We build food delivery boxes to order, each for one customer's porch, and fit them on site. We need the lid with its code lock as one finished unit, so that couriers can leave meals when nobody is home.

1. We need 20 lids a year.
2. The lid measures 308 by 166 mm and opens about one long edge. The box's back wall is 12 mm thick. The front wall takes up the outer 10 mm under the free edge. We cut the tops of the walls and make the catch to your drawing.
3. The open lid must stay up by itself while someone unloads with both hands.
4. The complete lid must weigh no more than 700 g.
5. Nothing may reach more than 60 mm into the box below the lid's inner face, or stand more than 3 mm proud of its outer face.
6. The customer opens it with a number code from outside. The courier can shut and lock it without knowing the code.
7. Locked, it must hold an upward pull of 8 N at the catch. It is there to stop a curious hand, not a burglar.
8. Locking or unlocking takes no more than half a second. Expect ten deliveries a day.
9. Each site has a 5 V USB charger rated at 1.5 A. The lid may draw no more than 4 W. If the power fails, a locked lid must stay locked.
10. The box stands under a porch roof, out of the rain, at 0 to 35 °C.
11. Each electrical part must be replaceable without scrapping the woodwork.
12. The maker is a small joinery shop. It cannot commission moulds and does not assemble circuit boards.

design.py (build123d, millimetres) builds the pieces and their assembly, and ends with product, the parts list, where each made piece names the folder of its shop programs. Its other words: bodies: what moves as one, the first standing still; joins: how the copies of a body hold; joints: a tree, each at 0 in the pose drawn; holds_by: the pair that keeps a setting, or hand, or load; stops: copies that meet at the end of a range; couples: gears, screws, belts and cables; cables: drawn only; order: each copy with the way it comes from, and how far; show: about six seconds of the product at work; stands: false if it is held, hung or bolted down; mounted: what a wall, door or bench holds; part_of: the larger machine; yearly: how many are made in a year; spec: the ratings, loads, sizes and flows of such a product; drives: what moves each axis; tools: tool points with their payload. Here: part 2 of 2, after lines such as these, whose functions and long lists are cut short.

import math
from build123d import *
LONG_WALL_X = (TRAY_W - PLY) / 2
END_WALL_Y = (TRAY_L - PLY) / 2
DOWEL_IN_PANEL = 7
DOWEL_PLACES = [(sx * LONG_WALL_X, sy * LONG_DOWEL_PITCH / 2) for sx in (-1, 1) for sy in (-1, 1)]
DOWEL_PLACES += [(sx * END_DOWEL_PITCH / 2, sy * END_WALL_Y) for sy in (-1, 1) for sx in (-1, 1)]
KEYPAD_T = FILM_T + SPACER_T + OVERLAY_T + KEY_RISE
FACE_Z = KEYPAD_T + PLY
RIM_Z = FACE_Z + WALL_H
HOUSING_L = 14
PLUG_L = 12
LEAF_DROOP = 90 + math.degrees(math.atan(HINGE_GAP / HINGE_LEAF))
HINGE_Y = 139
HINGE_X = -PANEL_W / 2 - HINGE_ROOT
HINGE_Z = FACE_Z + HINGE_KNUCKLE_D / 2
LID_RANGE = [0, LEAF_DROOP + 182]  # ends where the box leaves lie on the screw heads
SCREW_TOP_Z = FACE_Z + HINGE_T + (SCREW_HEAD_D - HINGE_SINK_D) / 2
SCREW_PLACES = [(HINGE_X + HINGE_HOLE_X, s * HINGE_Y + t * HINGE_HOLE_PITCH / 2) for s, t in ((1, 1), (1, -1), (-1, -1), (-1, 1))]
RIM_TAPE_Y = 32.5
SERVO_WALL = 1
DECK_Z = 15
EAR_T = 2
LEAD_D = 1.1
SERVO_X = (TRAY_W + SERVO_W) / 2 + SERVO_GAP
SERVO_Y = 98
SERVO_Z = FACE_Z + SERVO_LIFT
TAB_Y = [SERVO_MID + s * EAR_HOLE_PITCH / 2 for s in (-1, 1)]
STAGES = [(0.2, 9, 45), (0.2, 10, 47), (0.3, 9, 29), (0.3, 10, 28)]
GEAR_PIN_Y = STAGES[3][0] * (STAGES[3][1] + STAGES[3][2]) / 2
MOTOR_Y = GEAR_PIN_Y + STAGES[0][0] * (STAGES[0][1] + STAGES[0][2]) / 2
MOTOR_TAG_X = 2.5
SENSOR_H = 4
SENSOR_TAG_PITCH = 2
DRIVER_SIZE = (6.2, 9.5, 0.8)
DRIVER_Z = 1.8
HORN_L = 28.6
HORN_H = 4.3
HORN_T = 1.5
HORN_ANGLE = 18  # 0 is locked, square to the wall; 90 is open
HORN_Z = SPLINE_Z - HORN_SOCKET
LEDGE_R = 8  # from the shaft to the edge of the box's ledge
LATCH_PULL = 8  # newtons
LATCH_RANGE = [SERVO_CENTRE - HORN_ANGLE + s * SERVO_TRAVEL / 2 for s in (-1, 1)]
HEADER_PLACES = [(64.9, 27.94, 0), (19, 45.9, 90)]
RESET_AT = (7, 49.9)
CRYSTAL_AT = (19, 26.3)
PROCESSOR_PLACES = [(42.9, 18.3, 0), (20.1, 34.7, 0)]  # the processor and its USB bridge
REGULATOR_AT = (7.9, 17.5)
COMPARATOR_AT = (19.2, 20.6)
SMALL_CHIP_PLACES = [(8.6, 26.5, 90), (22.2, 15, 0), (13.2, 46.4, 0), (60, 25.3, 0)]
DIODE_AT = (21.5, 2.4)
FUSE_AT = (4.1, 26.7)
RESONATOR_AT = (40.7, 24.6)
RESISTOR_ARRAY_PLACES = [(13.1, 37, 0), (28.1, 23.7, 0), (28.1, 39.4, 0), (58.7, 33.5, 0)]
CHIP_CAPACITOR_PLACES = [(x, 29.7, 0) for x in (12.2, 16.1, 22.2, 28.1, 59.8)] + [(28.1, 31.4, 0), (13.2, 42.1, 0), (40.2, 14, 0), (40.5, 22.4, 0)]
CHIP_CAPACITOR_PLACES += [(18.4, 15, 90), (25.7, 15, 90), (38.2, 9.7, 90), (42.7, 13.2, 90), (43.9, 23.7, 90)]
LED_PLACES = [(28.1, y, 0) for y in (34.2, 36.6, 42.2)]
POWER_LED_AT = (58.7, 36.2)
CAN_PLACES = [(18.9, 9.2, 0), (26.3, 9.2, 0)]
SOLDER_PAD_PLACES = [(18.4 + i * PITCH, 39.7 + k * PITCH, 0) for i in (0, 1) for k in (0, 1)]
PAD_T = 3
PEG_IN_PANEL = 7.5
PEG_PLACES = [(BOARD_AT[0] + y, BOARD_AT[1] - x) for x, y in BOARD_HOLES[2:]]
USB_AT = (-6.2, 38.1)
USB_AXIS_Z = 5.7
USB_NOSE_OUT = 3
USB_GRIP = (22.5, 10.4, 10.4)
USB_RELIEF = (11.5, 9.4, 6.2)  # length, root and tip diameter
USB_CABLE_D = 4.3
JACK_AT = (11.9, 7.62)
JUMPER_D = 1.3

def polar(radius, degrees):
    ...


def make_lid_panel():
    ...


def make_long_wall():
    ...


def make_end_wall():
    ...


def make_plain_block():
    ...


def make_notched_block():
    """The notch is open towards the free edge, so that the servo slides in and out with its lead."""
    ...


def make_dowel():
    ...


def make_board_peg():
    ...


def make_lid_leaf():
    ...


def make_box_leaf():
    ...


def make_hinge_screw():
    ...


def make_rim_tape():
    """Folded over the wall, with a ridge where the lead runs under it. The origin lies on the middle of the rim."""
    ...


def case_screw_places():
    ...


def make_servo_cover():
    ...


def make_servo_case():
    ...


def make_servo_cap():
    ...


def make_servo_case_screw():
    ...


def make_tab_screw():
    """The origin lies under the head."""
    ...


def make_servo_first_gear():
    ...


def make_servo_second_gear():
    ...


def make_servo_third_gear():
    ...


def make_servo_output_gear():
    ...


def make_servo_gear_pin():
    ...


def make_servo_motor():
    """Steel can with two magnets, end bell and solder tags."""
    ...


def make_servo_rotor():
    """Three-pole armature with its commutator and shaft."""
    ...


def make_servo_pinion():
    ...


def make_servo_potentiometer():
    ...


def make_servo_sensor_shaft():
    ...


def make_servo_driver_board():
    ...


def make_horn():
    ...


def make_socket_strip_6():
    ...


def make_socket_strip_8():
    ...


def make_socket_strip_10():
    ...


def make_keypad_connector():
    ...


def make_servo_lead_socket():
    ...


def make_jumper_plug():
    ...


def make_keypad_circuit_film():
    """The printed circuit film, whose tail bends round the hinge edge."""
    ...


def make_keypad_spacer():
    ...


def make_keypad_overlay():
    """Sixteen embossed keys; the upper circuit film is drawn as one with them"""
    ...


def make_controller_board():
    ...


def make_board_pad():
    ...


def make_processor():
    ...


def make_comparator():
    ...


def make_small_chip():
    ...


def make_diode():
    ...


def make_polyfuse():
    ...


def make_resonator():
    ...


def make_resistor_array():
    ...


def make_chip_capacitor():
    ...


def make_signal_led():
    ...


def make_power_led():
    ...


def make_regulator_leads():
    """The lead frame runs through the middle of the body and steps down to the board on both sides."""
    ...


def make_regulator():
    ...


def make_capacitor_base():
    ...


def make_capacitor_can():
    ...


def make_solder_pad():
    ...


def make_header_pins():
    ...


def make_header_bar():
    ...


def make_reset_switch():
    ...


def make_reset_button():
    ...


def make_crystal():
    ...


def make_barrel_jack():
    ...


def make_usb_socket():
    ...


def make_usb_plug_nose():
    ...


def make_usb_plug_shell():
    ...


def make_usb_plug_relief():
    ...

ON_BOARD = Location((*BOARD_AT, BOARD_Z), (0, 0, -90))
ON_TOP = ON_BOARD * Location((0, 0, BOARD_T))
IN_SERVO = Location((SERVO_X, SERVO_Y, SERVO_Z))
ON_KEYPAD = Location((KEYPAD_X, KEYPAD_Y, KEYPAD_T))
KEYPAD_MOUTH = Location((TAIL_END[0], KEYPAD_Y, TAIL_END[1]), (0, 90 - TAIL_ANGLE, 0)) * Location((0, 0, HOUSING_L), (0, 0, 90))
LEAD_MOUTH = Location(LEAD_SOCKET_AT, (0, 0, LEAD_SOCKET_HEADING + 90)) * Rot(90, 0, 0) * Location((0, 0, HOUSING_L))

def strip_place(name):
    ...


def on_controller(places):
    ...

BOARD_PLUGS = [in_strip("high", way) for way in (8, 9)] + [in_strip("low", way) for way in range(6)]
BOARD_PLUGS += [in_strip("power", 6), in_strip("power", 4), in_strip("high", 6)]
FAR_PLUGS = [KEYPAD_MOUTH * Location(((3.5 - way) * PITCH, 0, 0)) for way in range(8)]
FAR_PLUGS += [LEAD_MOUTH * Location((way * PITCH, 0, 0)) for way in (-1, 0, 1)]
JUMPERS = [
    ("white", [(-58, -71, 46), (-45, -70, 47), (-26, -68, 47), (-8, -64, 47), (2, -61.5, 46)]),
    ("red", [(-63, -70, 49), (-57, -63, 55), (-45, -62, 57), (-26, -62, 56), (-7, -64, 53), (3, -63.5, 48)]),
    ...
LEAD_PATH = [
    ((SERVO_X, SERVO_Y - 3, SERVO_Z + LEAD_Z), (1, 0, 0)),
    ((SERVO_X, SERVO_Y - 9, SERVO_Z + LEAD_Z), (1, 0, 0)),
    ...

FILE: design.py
USB_PATH = [(-4.5, 36, 23.5), (-1.5, 52, 24.5), (4, 68, 27), (14, 87, 32), (26, 103, 37), (38, 115, 40.5), (49, 124.5, 41), (62, 134.5, 41), (78, 146, 39), (99, 160, 34), (128, 185, 24)]


def along(place, distance):
    """A point on a plug's axis, and the axis."""
    return (place * Location((0, 0, distance))).position, place.z_axis.direction


def cable(d, colour, points, start=None, end=None):
    points = [Vector(p) for p in points]
    ways = [(b - a).normalized() for a, b in zip(points, points[1:])]
    ways = [start or ways[0], *[(a + b).normalized() for a, b in zip(ways, ways[1:])], end or ways[-1]]
    return {"d": d, "finish": f"{colour} plastic", "through": [["lid", list(p), list(Vector(w))] for p, w in zip(points, ways)]}


def jumper(colour, points, far, near):
    (first, out), (last, up) = along(far, PLUG_L), along(near, PLUG_L)
    return cable(JUMPER_D, colour, [first, *points, last], out, -up)


def lead_wire(colour, way):
    middles = [Vector(p) for p, _ in LEAD_PATH]
    last, inward = along(LEAD_MOUTH * Location((way * 1.2 * LEAD_D, 0, 0)), -HOUSING_L)
    points = []
    for k, (point, side) in enumerate(LEAD_PATH):
        run = ((middles + [last])[k + 1] - middles[max(k - 1, 0)]).normalized()
        across = (Vector(side) - run * run.dot(Vector(side))).normalized()
        points.append(Vector(point) + across * (way * LEAD_D))
    return cable(LEAD_D, colour, [*points, last], end=inward)


def inner_wire(colour, points):
    return cable(0.5, colour, [IN_SERVO.position + Vector(p) for p in points])


def usb_cable():
    start = ON_TOP * Location((USB_AT[0] - USB_NOSE_OUT - USB_GRIP[0] - USB_RELIEF[0], USB_AT[1], USB_AXIS_Z))
    return {**cable(USB_CABLE_D, "black", [start.position, *USB_PATH], Vector(0, 1, 0)), "finish": "black fabric"}


if __name__ == "__main__":
    long_wall, end_wall, dowel = make_long_wall(), make_end_wall(), make_dowel()
    lid_leaf, box_leaf, hinge_screw = make_lid_leaf(), make_box_leaf(), make_hinge_screw()
    case_screw, jumper_plug, strip_8 = make_servo_case_screw(), make_jumper_plug(), make_socket_strip_8()
    tab_screw = make_tab_screw()
    header_bar, header_pins, board_peg = make_header_bar(), make_header_pins(), make_board_peg()
    processor, small_chip, resistor_array = make_processor(), make_small_chip(), make_resistor_array()
    chip_capacitor, signal_led, solder_pad = make_chip_capacitor(), make_signal_led(), make_solder_pad()
    capacitor_base, capacitor_can = make_capacitor_base(), make_capacitor_can()
    assembly = Compound(children=[
        Location((0, 0, KEYPAD_T)) * make_lid_panel(),  # Lid panel-1
        *[Location((s * LONG_WALL_X, 0, FACE_Z), (0, 0, 90)) * long_wall for s in (-1, 1)],  # Long wall
        *[Location((0, s * END_WALL_Y, FACE_Z)) * end_wall for s in (-1, 1)],  # End wall
        *[Location((x, y, FACE_Z - DOWEL_IN_PANEL)) * dowel for x, y in DOWEL_PLACES],  # Dowel
        *[Location((HINGE_X, s * HINGE_Y, HINGE_Z)) * lid_leaf for s in (1, -1)],  # Lid leaf
        *[Location((HINGE_X, s * HINGE_Y, HINGE_Z), (0, -LEAF_DROOP, 0)) * box_leaf for s in (1, -1)],  # Box leaf
        *[Location((x, y, SCREW_TOP_Z)) * hinge_screw for x, y in SCREW_PLACES],  # Hinge screw
        Location((SERVO_X, SERVO_Y + TAB_Y[1], FACE_Z)) * make_plain_block(),  # Plain block-1
        Location((SERVO_X, SERVO_Y + TAB_Y[0], FACE_Z)) * make_notched_block(),  # Notched block-1
        *[IN_SERVO * Location((0, y, DECK_Z + EAR_T)) * tab_screw for y in TAB_Y],  # Tab screw
        Location((LONG_WALL_X, RIM_TAPE_Y, RIM_Z)) * make_rim_tape(),  # Rim tape-1
        IN_SERVO * make_servo_cover(),  # Servo cover-1
        IN_SERVO * make_servo_case(),  # Servo case-1
        IN_SERVO * make_servo_cap(),  # Servo cap-1
        *[IN_SERVO * Location((x, y, 0)) * case_screw for x, y in case_screw_places()],  # Servo case screw
        IN_SERVO * Location((0, MOTOR_Y, 0)) * make_servo_motor(),  # Servo motor-1
        IN_SERVO * Location((0, MOTOR_Y, 0)) * make_servo_rotor(),  # Servo rotor-1
        IN_SERVO * Location((0, MOTOR_Y, 0)) * make_servo_pinion(),  # Servo pinion-1
        IN_SERVO * Location((0, GEAR_PIN_Y, 0)) * make_servo_gear_pin(),  # Servo gear pin-1
        IN_SERVO * Location((0, GEAR_PIN_Y, 0)) * make_servo_first_gear(),  # Servo first gear-1
        IN_SERVO * make_servo_second_gear(),  # Servo second gear-1
        IN_SERVO * Location((0, GEAR_PIN_Y, 0)) * make_servo_third_gear(),  # Servo third gear-1
        IN_SERVO * make_servo_output_gear(),  # Servo output gear-1
        IN_SERVO * make_servo_potentiometer(),  # Servo potentiometer-1
        IN_SERVO * make_servo_sensor_shaft(),  # Servo sensor shaft-1
        IN_SERVO * make_servo_driver_board(),  # Servo driver board-1
        LEAD_MOUTH * make_servo_lead_socket(),  # Servo lead socket-1
        IN_SERVO * Location((0, 0, HORN_Z), (0, 0, HORN_ANGLE)) * make_horn(),  # Horn-1
        ON_KEYPAD * make_keypad_circuit_film(),  # Keypad circuit film-1
        ON_KEYPAD * make_keypad_spacer(),  # Keypad spacer-1
        ON_KEYPAD * make_keypad_overlay(),  # Keypad overlay-1
        KEYPAD_MOUTH * make_keypad_connector(),  # Keypad connector-1
        *[Location((x, y, FACE_Z - PEG_IN_PANEL)) * board_peg for x, y in PEG_PLACES],  # Board peg
        ON_BOARD * Location((0, 0, -PAD_T)) * make_board_pad(),  # Board pad-1
        ON_BOARD * make_controller_board(),  # Controller board-1
        strip_place("analogue") * make_socket_strip_6(),  # Socket strip 6-1
        *[strip_place(name) * strip_8 for name in ("power", "low")],  # Socket strip 8
        strip_place("high") * make_socket_strip_10(),  # Socket strip 10-1
        *[place * header_bar for place in on_controller(HEADER_PLACES)],  # Header bar
        *[place * header_pins for place in on_controller(HEADER_PLACES)],  # Header pins
        ON_TOP * Location(RESET_AT) * make_reset_switch(),  # Reset switch-1
        ON_TOP * Location(RESET_AT) * make_reset_button(),  # Reset button-1
        ON_TOP * Location(CRYSTAL_AT) * make_crystal(),  # Crystal-1
        *[place * processor for place in on_controller(PROCESSOR_PLACES)],  # Processor
        ON_TOP * Location(REGULATOR_AT) * make_regulator_leads(),  # Regulator leads-1
        ON_TOP * Location(REGULATOR_AT) * make_regulator(),  # Regulator-1
        ON_TOP * Location(COMPARATOR_AT) * make_comparator(),  # Comparator-1
        *[place * small_chip for place in on_controller(SMALL_CHIP_PLACES)],  # Small chip
        ON_TOP * Location(DIODE_AT) * make_diode(),  # Diode-1
        ON_TOP * Location(FUSE_AT) * make_polyfuse(),  # Polyfuse-1
        ON_TOP * Location(RESONATOR_AT) * make_resonator(),  # Resonator-1
        *[place * resistor_array for place in on_controller(RESISTOR_ARRAY_PLACES)],  # Resistor array
        *[place * chip_capacitor for place in on_controller(CHIP_CAPACITOR_PLACES)],  # Chip capacitor
        *[place * signal_led for place in on_controller(LED_PLACES)],  # Signal LED
        ON_TOP * Location(POWER_LED_AT) * make_power_led(),  # Power LED-1
        *[place * capacitor_base for place in on_controller(CAN_PLACES)],  # Capacitor base
        *[place * capacitor_can for place in on_controller(CAN_PLACES)],  # Capacitor can
        *[place * solder_pad for place in on_controller(SOLDER_PAD_PLACES)],  # Solder pad
        ON_TOP * Location(JACK_AT) * make_barrel_jack(),  # Barrel jack-1
        ON_TOP * Location(USB_AT) * make_usb_socket(),  # USB socket-1
        ON_TOP * Location(USB_AT) * make_usb_plug_nose(),  # USB plug nose-1
        ON_TOP * Location(USB_AT) * make_usb_plug_shell(),  # USB plug shell-1
        ON_TOP * Location(USB_AT) * make_usb_plug_relief(),  # USB plug relief-1
        *[place * jumper_plug for place in BOARD_PLUGS + FAR_PLUGS],  # Jumper plug
    ])


def copies(name, count, first=1):
    return [f"{name}-{k}" for k in range(first, first + count)]


def bought(name, material, finish, grams, **more):
    return {"bought": name, "material": material, "finish": finish, "grams": grams, **more}


def hinge_in_servo(name, y, **more):
    return {"name": name, "type": "hinge", "on": "lid", "moves": name, "at": [SERVO_X, SERVO_Y + y, SERVO_Z + DECK_Z], "axis": [0, 0, 1], **more}


SERVO = "hobby servo micro 9 g, plastic gears 212:1, potentiometer, 4.8 V 0.7 A, 0.117 N m stalled"
HINGE = "brass butt hinge 25 x 26 x 0.8, 2 screws a leaf, 1 kg a pair"
KEYPAD = "membrane keypad 4 x 4, 77 x 69, adhesive back, 8-way tail"
USB_PLUG = "USB cable with type B plug, braided, 5 V 2 A"
UNO = "Arduino Uno R3 SMD controller board, ATmega328P with bootloader, 5 V by USB"
TAPE = "cloth adhesive tape 38 mm, cut from the roll"
BLUE = "#1a3a9c plastic"  # the servo's case is translucent
UP = [0, 0, 1]

GEAR_TRAIN = ["Servo pinion-1", "Servo first gear-1", "Servo second gear-1", "Servo third gear-1", "Servo output gear-1"]
GEAR_JOINTS = ["motor", "first gear", "second gear", "third gear", "latch"]
SERVO_FIXED = ["Servo cover-1", "Servo case-1", "Servo cap-1", *copies("Servo case screw", 4), "Servo motor-1", "Servo gear pin-1",
               "Servo potentiometer-1", "Servo driver board-1", "Servo lead socket-1"]
KEYPAD_PARTS = ["Keypad circuit film-1", "Keypad spacer-1", "Keypad overlay-1", "Keypad connector-1"]
USB_PARTS = ["USB plug nose-1", "USB plug shell-1", "USB plug relief-1"]
SOLDERED = ["Socket strip 6-1", *copies("Socket strip 8", 2), "Socket strip 10-1", "Barrel jack-1", "USB socket-1", *copies("Header pins", 2),
            "Reset switch-1", "Crystal-1", *copies("Processor", 2), "Regulator leads-1", "Comparator-1", "Diode-1", "Polyfuse-1", "Resonator-1",
            *copies("Small chip", len(SMALL_CHIP_PLACES)), *copies("Resistor array", len(RESISTOR_ARRAY_PLACES)),
            *copies("Chip capacitor", len(CHIP_CAPACITOR_PLACES)), *copies("Signal LED", len(LED_PLACES)), "Power LED-1",
            *copies("Capacitor can", 2), *copies("Solder pad", len(SOLDER_PAD_PLACES))]
CONTROLLER = ["Controller board-1", *SOLDERED, *copies("Header bar", 2), "Reset button-1", "Regulator-1", *copies("Capacitor base", 2)]
PEGS = copies("Board peg", len(PEG_PLACES))
WALLS = copies("Long wall", 2) + copies("End wall", 2)
BLOCKS = ["Plain block-1", "Notched block-1"]
PLUG_SEATS = ["Socket strip 10-1"] * 2 + ["Socket strip 8-2"] * 6 + ["Socket strip 8-1"] * 2 + ["Socket strip 10-1"]
PLUG_SEATS += ["Keypad connector-1"] * 8 + ["Servo lead socket-1"] * 3
PLUGS = copies("Jumper plug", len(PLUG_SEATS))

product = {
    "name": "Keypad-locked lid with servo latch",
    "yearly": 20,
    "part_of": "food delivery box",
    "stands": False,
    # The lid suits a back wall 12 thick behind the leaves, its top flush with their roots: it leans back on that wall at 105 degrees
    # with 11 N, and tail and connector pass the wall by 0.7. The ledge is fitted last, to the horn, with 1 of play
    "mounted": copies("Box leaf", 2),
    "pieces": {
        "Lid panel": {"folder": "lid_panel", "material": "plywood", "finish": "plywood"},
        "Long wall": {"folder": "long_wall", "material": "plywood", "finish": "plywood"},
        "End wall": {"folder": "end_wall", "material": "plywood", "finish": "plywood"},
        "Board pad": {"folder": "board_pad", "material": "foam", "finish": "white foam"},
        "Dowel": bought("fluted beech dowel 6 x 25", "beech", "beech", 0.47),
        "Board peg": bought("plain beech dowel 3 x 12", "beech", "beech", 0.06),
        "Lid leaf": bought(HINGE, "brass", "brass", 2.8),
        "Box leaf": bought(HINGE, "brass", "brass", 2.3),
        "Hinge screw": {"bought": "WOOD 3.5x10", "finish": "zinc steel"},
        "Plain block": {"folder": "plain_block", "material": "plywood", "finish": "plywood"},
        "Notched block": {"folder": "notched_block", "material": "plywood", "finish": "plywood"},
        "Tab screw": bought("servo tab screw 2 x 8, round head, self-tapping", "steel", "zinc steel", 0.25),
        "Rim tape": bought(TAPE, "fabric", "#e8680e plastic", 0.5, flexible=True),
        "Servo cover": bought(SERVO, "PC", BLUE, 0.55),
        "Servo case": bought(SERVO, "PC", BLUE, 1.3),
        "Servo cap": bought(SERVO, "PC", BLUE, 1.1),
        "Servo case screw": bought(SERVO, "steel", "zinc steel", 0.25),
        "Servo motor": bought(SERVO, "steel, ferrite", "zinc steel", 2.1),
        "Servo rotor": bought(SERVO, "steel, copper", "copper", 0.8),
        "Servo pinion": bought(SERVO, "brass", "brass", 0.03),
        "Servo gear pin": bought(SERVO, "steel", "steel", 0.08),
        # Gears and horn are of the nylon kind: acetal would not take the horn's bond
        "Servo first gear": bought(SERVO, "PA6", "white plastic", 0.09),
        "Servo second gear": bought(SERVO, "PA6", "white plastic", 0.12),
        "Servo third gear": bought(SERVO, "PA6", "white plastic", 0.13),
        "Servo output gear": bought(SERVO, "PA6", "white plastic", 0.27),
        "Servo potentiometer": bought(SERVO, "phenolic, carbon", "black plastic", 0.3),
        "Servo sensor shaft": bought(SERVO, "brass", "brass", 0.3),
        "Servo driver board": bought(SERVO, "FR4", "green plastic", 0.2),
        "Servo lead socket": bought(SERVO, "PBT", "black plastic", 0.4),
        "Horn": bought("servo horn, two arms, 20-tooth spline", "PA6", "white plastic", 0.3),
        "Keypad circuit film": bought(KEYPAD, "PET", "clear", 2.8, flexible=True),
        "Keypad spacer": bought(KEYPAD, "PET", "white plastic", 1.2),
        "Keypad overlay": bought(KEYPAD, "PET", "black plastic", 2.8),
        "Keypad connector": bought(KEYPAD, "PBT", "black plastic", 1),
        "Controller board": bought(UNO, "FR4", "#1d5c58 plastic", 11),
        "Socket strip 6": bought(UNO, "PBT", "black plastic", 0.45),
        "Socket strip 8": bought(UNO, "PBT", "black plastic", 0.6),
        "Socket strip 10": bought(UNO, "PBT", "black plastic", 0.75),
        "Header bar": bought(UNO, "PBT", "black plastic", 0.12),
        "Header pins": bought(UNO, "brass", "tin", 0.24),
        "Reset switch": bought(UNO, "stainless steel, PA6", "nickel", 0.25),
        "Reset button": bought(UNO, "acetal (POM)", "white plastic", 0.02),
        "Crystal": bought(UNO, "steel, nickel-plated", "nickel", 0.55),
        "Barrel jack": bought(UNO, "PBT", "black plastic", 1.6),
        "USB socket": bought(UNO, "brass, nickel-plated", "nickel", 3.5),
        "Processor": bought(UNO, "epoxy", "black plastic", 0.07),
        "Regulator leads": bought(UNO, "copper", "tin", 0.05),
        "Regulator": bought(UNO, "epoxy", "black plastic", 0.07),
        "Comparator": bought(UNO, "epoxy", "black plastic", 0.025),
        "Small chip": bought(UNO, "epoxy", "black plastic", 0.012),
        "Diode": bought(UNO, "epoxy", "black plastic", 0.06),
        "Polyfuse": bought(UNO, "polymer, gold-plated foil", "gold", 0.03),
        "Resonator": bought(UNO, "ceramic", "nickel", 0.012),
        "Resistor array": bought(UNO, "ceramic", "black plastic", 0.01),
        "Chip capacitor": bought(UNO, "ceramic", "#b09468 plastic", 0.005),
        "Signal LED": bought(UNO, "epoxy", "#ece4b4 plastic", 0.004),
        "Power LED": bought(UNO, "epoxy", "#9cf030 plastic", 0.004),
        "Capacitor base": bought(UNO, "PPS", "black plastic", 0.05),
        "Capacitor can": bought(UNO, "aluminium", "aluminium", 0.25),
        "Solder pad": bought(UNO, "tin", "tin", 0.007),
        "USB plug nose": bought(USB_PLUG, "steel, nickel-plated", "nickel", 1.5),
        "USB plug shell": bought(USB_PLUG, "aluminium", "grey anodised aluminium", 4),
        "USB plug relief": bought(USB_PLUG, "TPE", "black plastic", 0.6),
        "Jumper plug": bought("jumper wire's moulded pin plug, 2.54 mm, 1 A", "PVC, brass pin", "black plastic", 0.1),
    },
    "bodies": {
        "box": copies("Box leaf", 2),
        "lid": ["Lid panel-1", *WALLS, *copies("Dowel", len(DOWEL_PLACES)), *copies("Lid leaf", 2), *copies("Hinge screw", len(SCREW_PLACES)),
                *BLOCKS, *copies("Tab screw", len(TAB_Y)), "Rim tape-1", *SERVO_FIXED, *KEYPAD_PARTS, *PEGS, "Board pad-1", *CONTROLLER, *USB_PARTS, *PLUGS],
        "latch": ["Servo output gear-1", "Servo sensor shaft-1", "Horn-1"],
        "third gear": ["Servo third gear-1"],
        "second gear": ["Servo second gear-1"],
        "first gear": ["Servo first gear-1"],
        "motor": ["Servo rotor-1", "Servo pinion-1"],
    },
    "joins": [
        *[[name, "Lid panel-1", "glue"] for name in WALLS + BLOCKS + copies("Dowel", len(DOWEL_PLACES)) + PEGS],
        *[[f"Dowel-{k + 1}", WALLS[k // 2], "glue"] for k in range(len(DOWEL_PLACES))],
        *[[end, side, "glue"] for end in WALLS[2:] for side in WALLS[:2]],
        # A pull on the locked lid passes from the horn through its bond, the output gear's collar, the cap and its tab screws into the blocks.
        # At 8 N the horn's bond takes 2 MPa of about 10, and the tab screw nearer the shaft 13 N.
        ["Horn-1", "Servo output gear-1", "press"],
        ["Horn-1", "Servo output gear-1", "glue"],
        *[[name, "Long wall-2", "glue"] for name in BLOCKS],
        *[[name, "Servo cap-1", "press"] for name in copies("Servo case screw", 4)],
        # The tab screws cut their own thread in the blocks
        ["Tab screw-1", "Notched block-1", "press"],
        ["Tab screw-2", "Plain block-1", "press"],
        # Tape, keypad and pad stick by their own adhesive and can be peeled off
        ["Rim tape-1", "Long wall-2", "glue"],
        ["Keypad circuit film-1", "Lid panel-1", "glue"],
        ["Board pad-1", "Lid panel-1", "glue"],
        ["Controller board-1", "Board pad-1", "glue"],
        # The controller comes so from its maker
        *[[name, "Controller board-1", "solder"] for name in SOLDERED],
        *[[f"Header pins-{k}", f"Header bar-{k}", "press"] for k in (1, 2)],
        # Plugs sit in sprung contacts and are pulled out by hand
        ["USB plug nose-1", "USB socket-1", "press"],
        *[[plug, seat, "press"] for plug, seat in zip(PLUGS, PLUG_SEATS)],
    ],
    "joints": [
        {"name": "lid", "type": "hinge", "on": "box", "moves": "lid", "at": [HINGE_X, HINGE_Y, HINGE_Z], "axis": [0, -1, 0], "range": LID_RANGE, "holds_by": "hand"},
        hinge_in_servo("latch", 0, range=LATCH_RANGE),
        hinge_in_servo("third gear", GEAR_PIN_Y),
        hinge_in_servo("second gear", 0),
        hinge_in_servo("first gear", GEAR_PIN_Y),
        hinge_in_servo("motor", MOTOR_Y),
    ],
    # Right open, the panel's edge lies on the backs of the box leaves: the lid's 0.5 N m on their 13 of length is 20 N a hinge.
    # These are the bare hinges' own ends; on its box the lid meets the box first, at both ends
    "stops": [
        {"joint": "lid", "at": LID_RANGE[0], "between": ["Lid panel-1", "Box leaf-1"]},
        {"joint": "lid", "at": LID_RANGE[1], "between": ["Hinge screw-1", "Box leaf-1"]},
    ],
    "couples": [{"follows": GEAR_JOINTS[k], "drive": GEAR_JOINTS[k + 1], "ratio": -STAGES[k][2] / STAGES[k][1], "between": GEAR_TRAIN[k:k + 2]} for k in (3, 2, 1, 0)],
    # Peak is the stall torque at 4.8 V; rated is taken as a third of it
    "drives": [{"joint": "latch", "by": ["Servo cap-1", "Servo output gear-1"], "rated": 0.04, "peak": 0.117, "speed": 400, "brake": False}],
    # The horn lifts nothing. Locked, it holds 8 N of pull and its arm yields at 23: enough for the lid's weight, not for a forcing hand.
    "tools": [{"on": "Horn-1", "at": list(IN_SERVO.position + Vector(*polar(HORN_L / 2, HORN_ANGLE), HORN_Z + HORN_H - HORN_T / 2)), "payload_kg": 0}],
    # Supply: 5 V, 1.5 A at the far end of the USB cable
    # It passes the controller's resettable fuse (holds 0.5 A, trips at 1 A) to its 5 V contact; the barrel jack is empty.
    # The controller takes 0.05 A and the moving servo 0.2 A; the pulses end half a second after each move, so a jammed horn stalls no longer.
    # Servo: 5 V (red), ground (brown) and pulses from D11 (orange), by three jumpers and its own lead; 0.7 A stalled.
    # Its driver board feeds the motor by two wires and reads the potentiometer by three.
    # Keypad: four rows on D9 to D6 and four columns on D5 to D2, by eight jumpers and the film tail.
    # There is no brake and no stop button: without USB power the horn stays where it is, locked or open.
    "cables": [
        # On the box it is turned back over the hinge-side wall, to a clip and a notch in the back wall, with a loop of 80 for the swing
        usb_cable(),
        *[jumper(*run, far, near) for run, far, near in zip(JUMPERS, FAR_PLUGS, BOARD_PLUGS)],
        *[lead_wire(colour, way) for colour, way in (("brown", -1), ("red", 0), ("orange", 1))],
        *[inner_wire("red", [(k * SENSOR_TAG_PITCH, 3, DECK_Z - SERVO_WALL - SENSOR_H - 1.5), (k * SENSOR_TAG_PITCH, 2.4, 5.5), (k * SENSOR_TAG_PITCH, 3, DRIVER_Z + DRIVER_SIZE[2])]) for k in (-1, 0, 1)],
        *[inner_wire("white", [(s * MOTOR_TAG_X, MOTOR_Y - 0.15, 2.4), (s * MOTOR_TAG_X, 7.5, 2.1), (s * MOTOR_TAG_X, DRIVER_SIZE[1] / 2, 2.3)]) for s in (-1, 1)],
    ],
    "order": [
        {"put": ["Lid panel-1"]},
        {"put": copies("Dowel", len(DOWEL_PLACES)) + PEGS, "from": UP, "travel": 20},
        {"put": WALLS[:2], "from": UP, "travel": 40},
        {"put": WALLS[2:], "from": UP, "travel": 40},
        # The blocks are set by a gauge on the tray's end
        {"put": BLOCKS, "from": UP, "travel": 40},
        *[{"put": [f"Lid leaf-{k}", f"Box leaf-{k}"], "from": UP, "travel": 30} for k in (1, 2)],
        {"put": copies("Hinge screw", len(SCREW_PLACES)), "from": UP, "travel": 20},
        {"put": KEYPAD_PARTS, "path": [[0, 0, -2], [-130, 0, 0]]},
        # The lock's program is loaded through the controller's own USB socket, and tried, before the pad is stuck under it
        {"group": "controller", "steps": [
            {"put": CONTROLLER},
            {"put": ["Board pad-1"], "from": [0, 0, -1], "travel": 10},
        ]},
        {"put": ["@controller"], "from": UP, "travel": 40},
        # The servo slides in between its blocks from the free edge, with its lead in the notch and its tabs over the blocks
        {"put": [*SERVO_FIXED, *GEAR_TRAIN, "Servo rotor-1", "Servo sensor shaft-1"], "path": [[14, 0, 0], [0, 0, 40]]},
        {"put": copies("Tab screw", len(TAB_Y)), "from": UP, "travel": 20},
        # The horn is bonded once the servo has been driven to its locked angle
        {"put": ["Horn-1"], "from": UP, "travel": 10},
        {"put": USB_PARTS, "path": [[0, 12, 0], [20, 0, 0], [0, 0, 40]]},
        *[{"put": [plug], "from": list(place.z_axis.direction), "travel": 10} for plug, place in zip(PLUGS, BOARD_PLUGS + FAR_PLUGS)],
        {"put": ["Rim tape-1"], "from": UP, "travel": 30},
    ],
    "show": [
        {"move": {"latch": 90 - HORN_ANGLE}, "seconds": 0.8},
        {"move": {"lid": LEAF_DROOP + 90}, "seconds": 1.5},
        {"move": {"latch": -HORN_ANGLE}, "seconds": 0.6},
        {"move": {"latch": 90 - HORN_ANGLE}, "seconds": 0.6},
        {"move": {"lid": 0}, "seconds": 1.5},
        {"move": {"latch": -HORN_ANGLE}, "seconds": 0.8},
        {"move": {"latch": 0}, "seconds": 0.3},
    ],
    # The mass is an estimate for softwood plywood of 550 kg/m3 and a panel of 12 mm; nothing was weighed.
    "spec": {"grams": 550, "volts": 5, "watts": 4,
             "loads": [{"on": "Horn-1", "newtons": LATCH_PULL, "way": UP, "at": list(IN_SERVO.position + Vector(*polar(LEDGE_R, HORN_ANGLE), HORN_Z + HORN_H - HORN_T))}]},
}
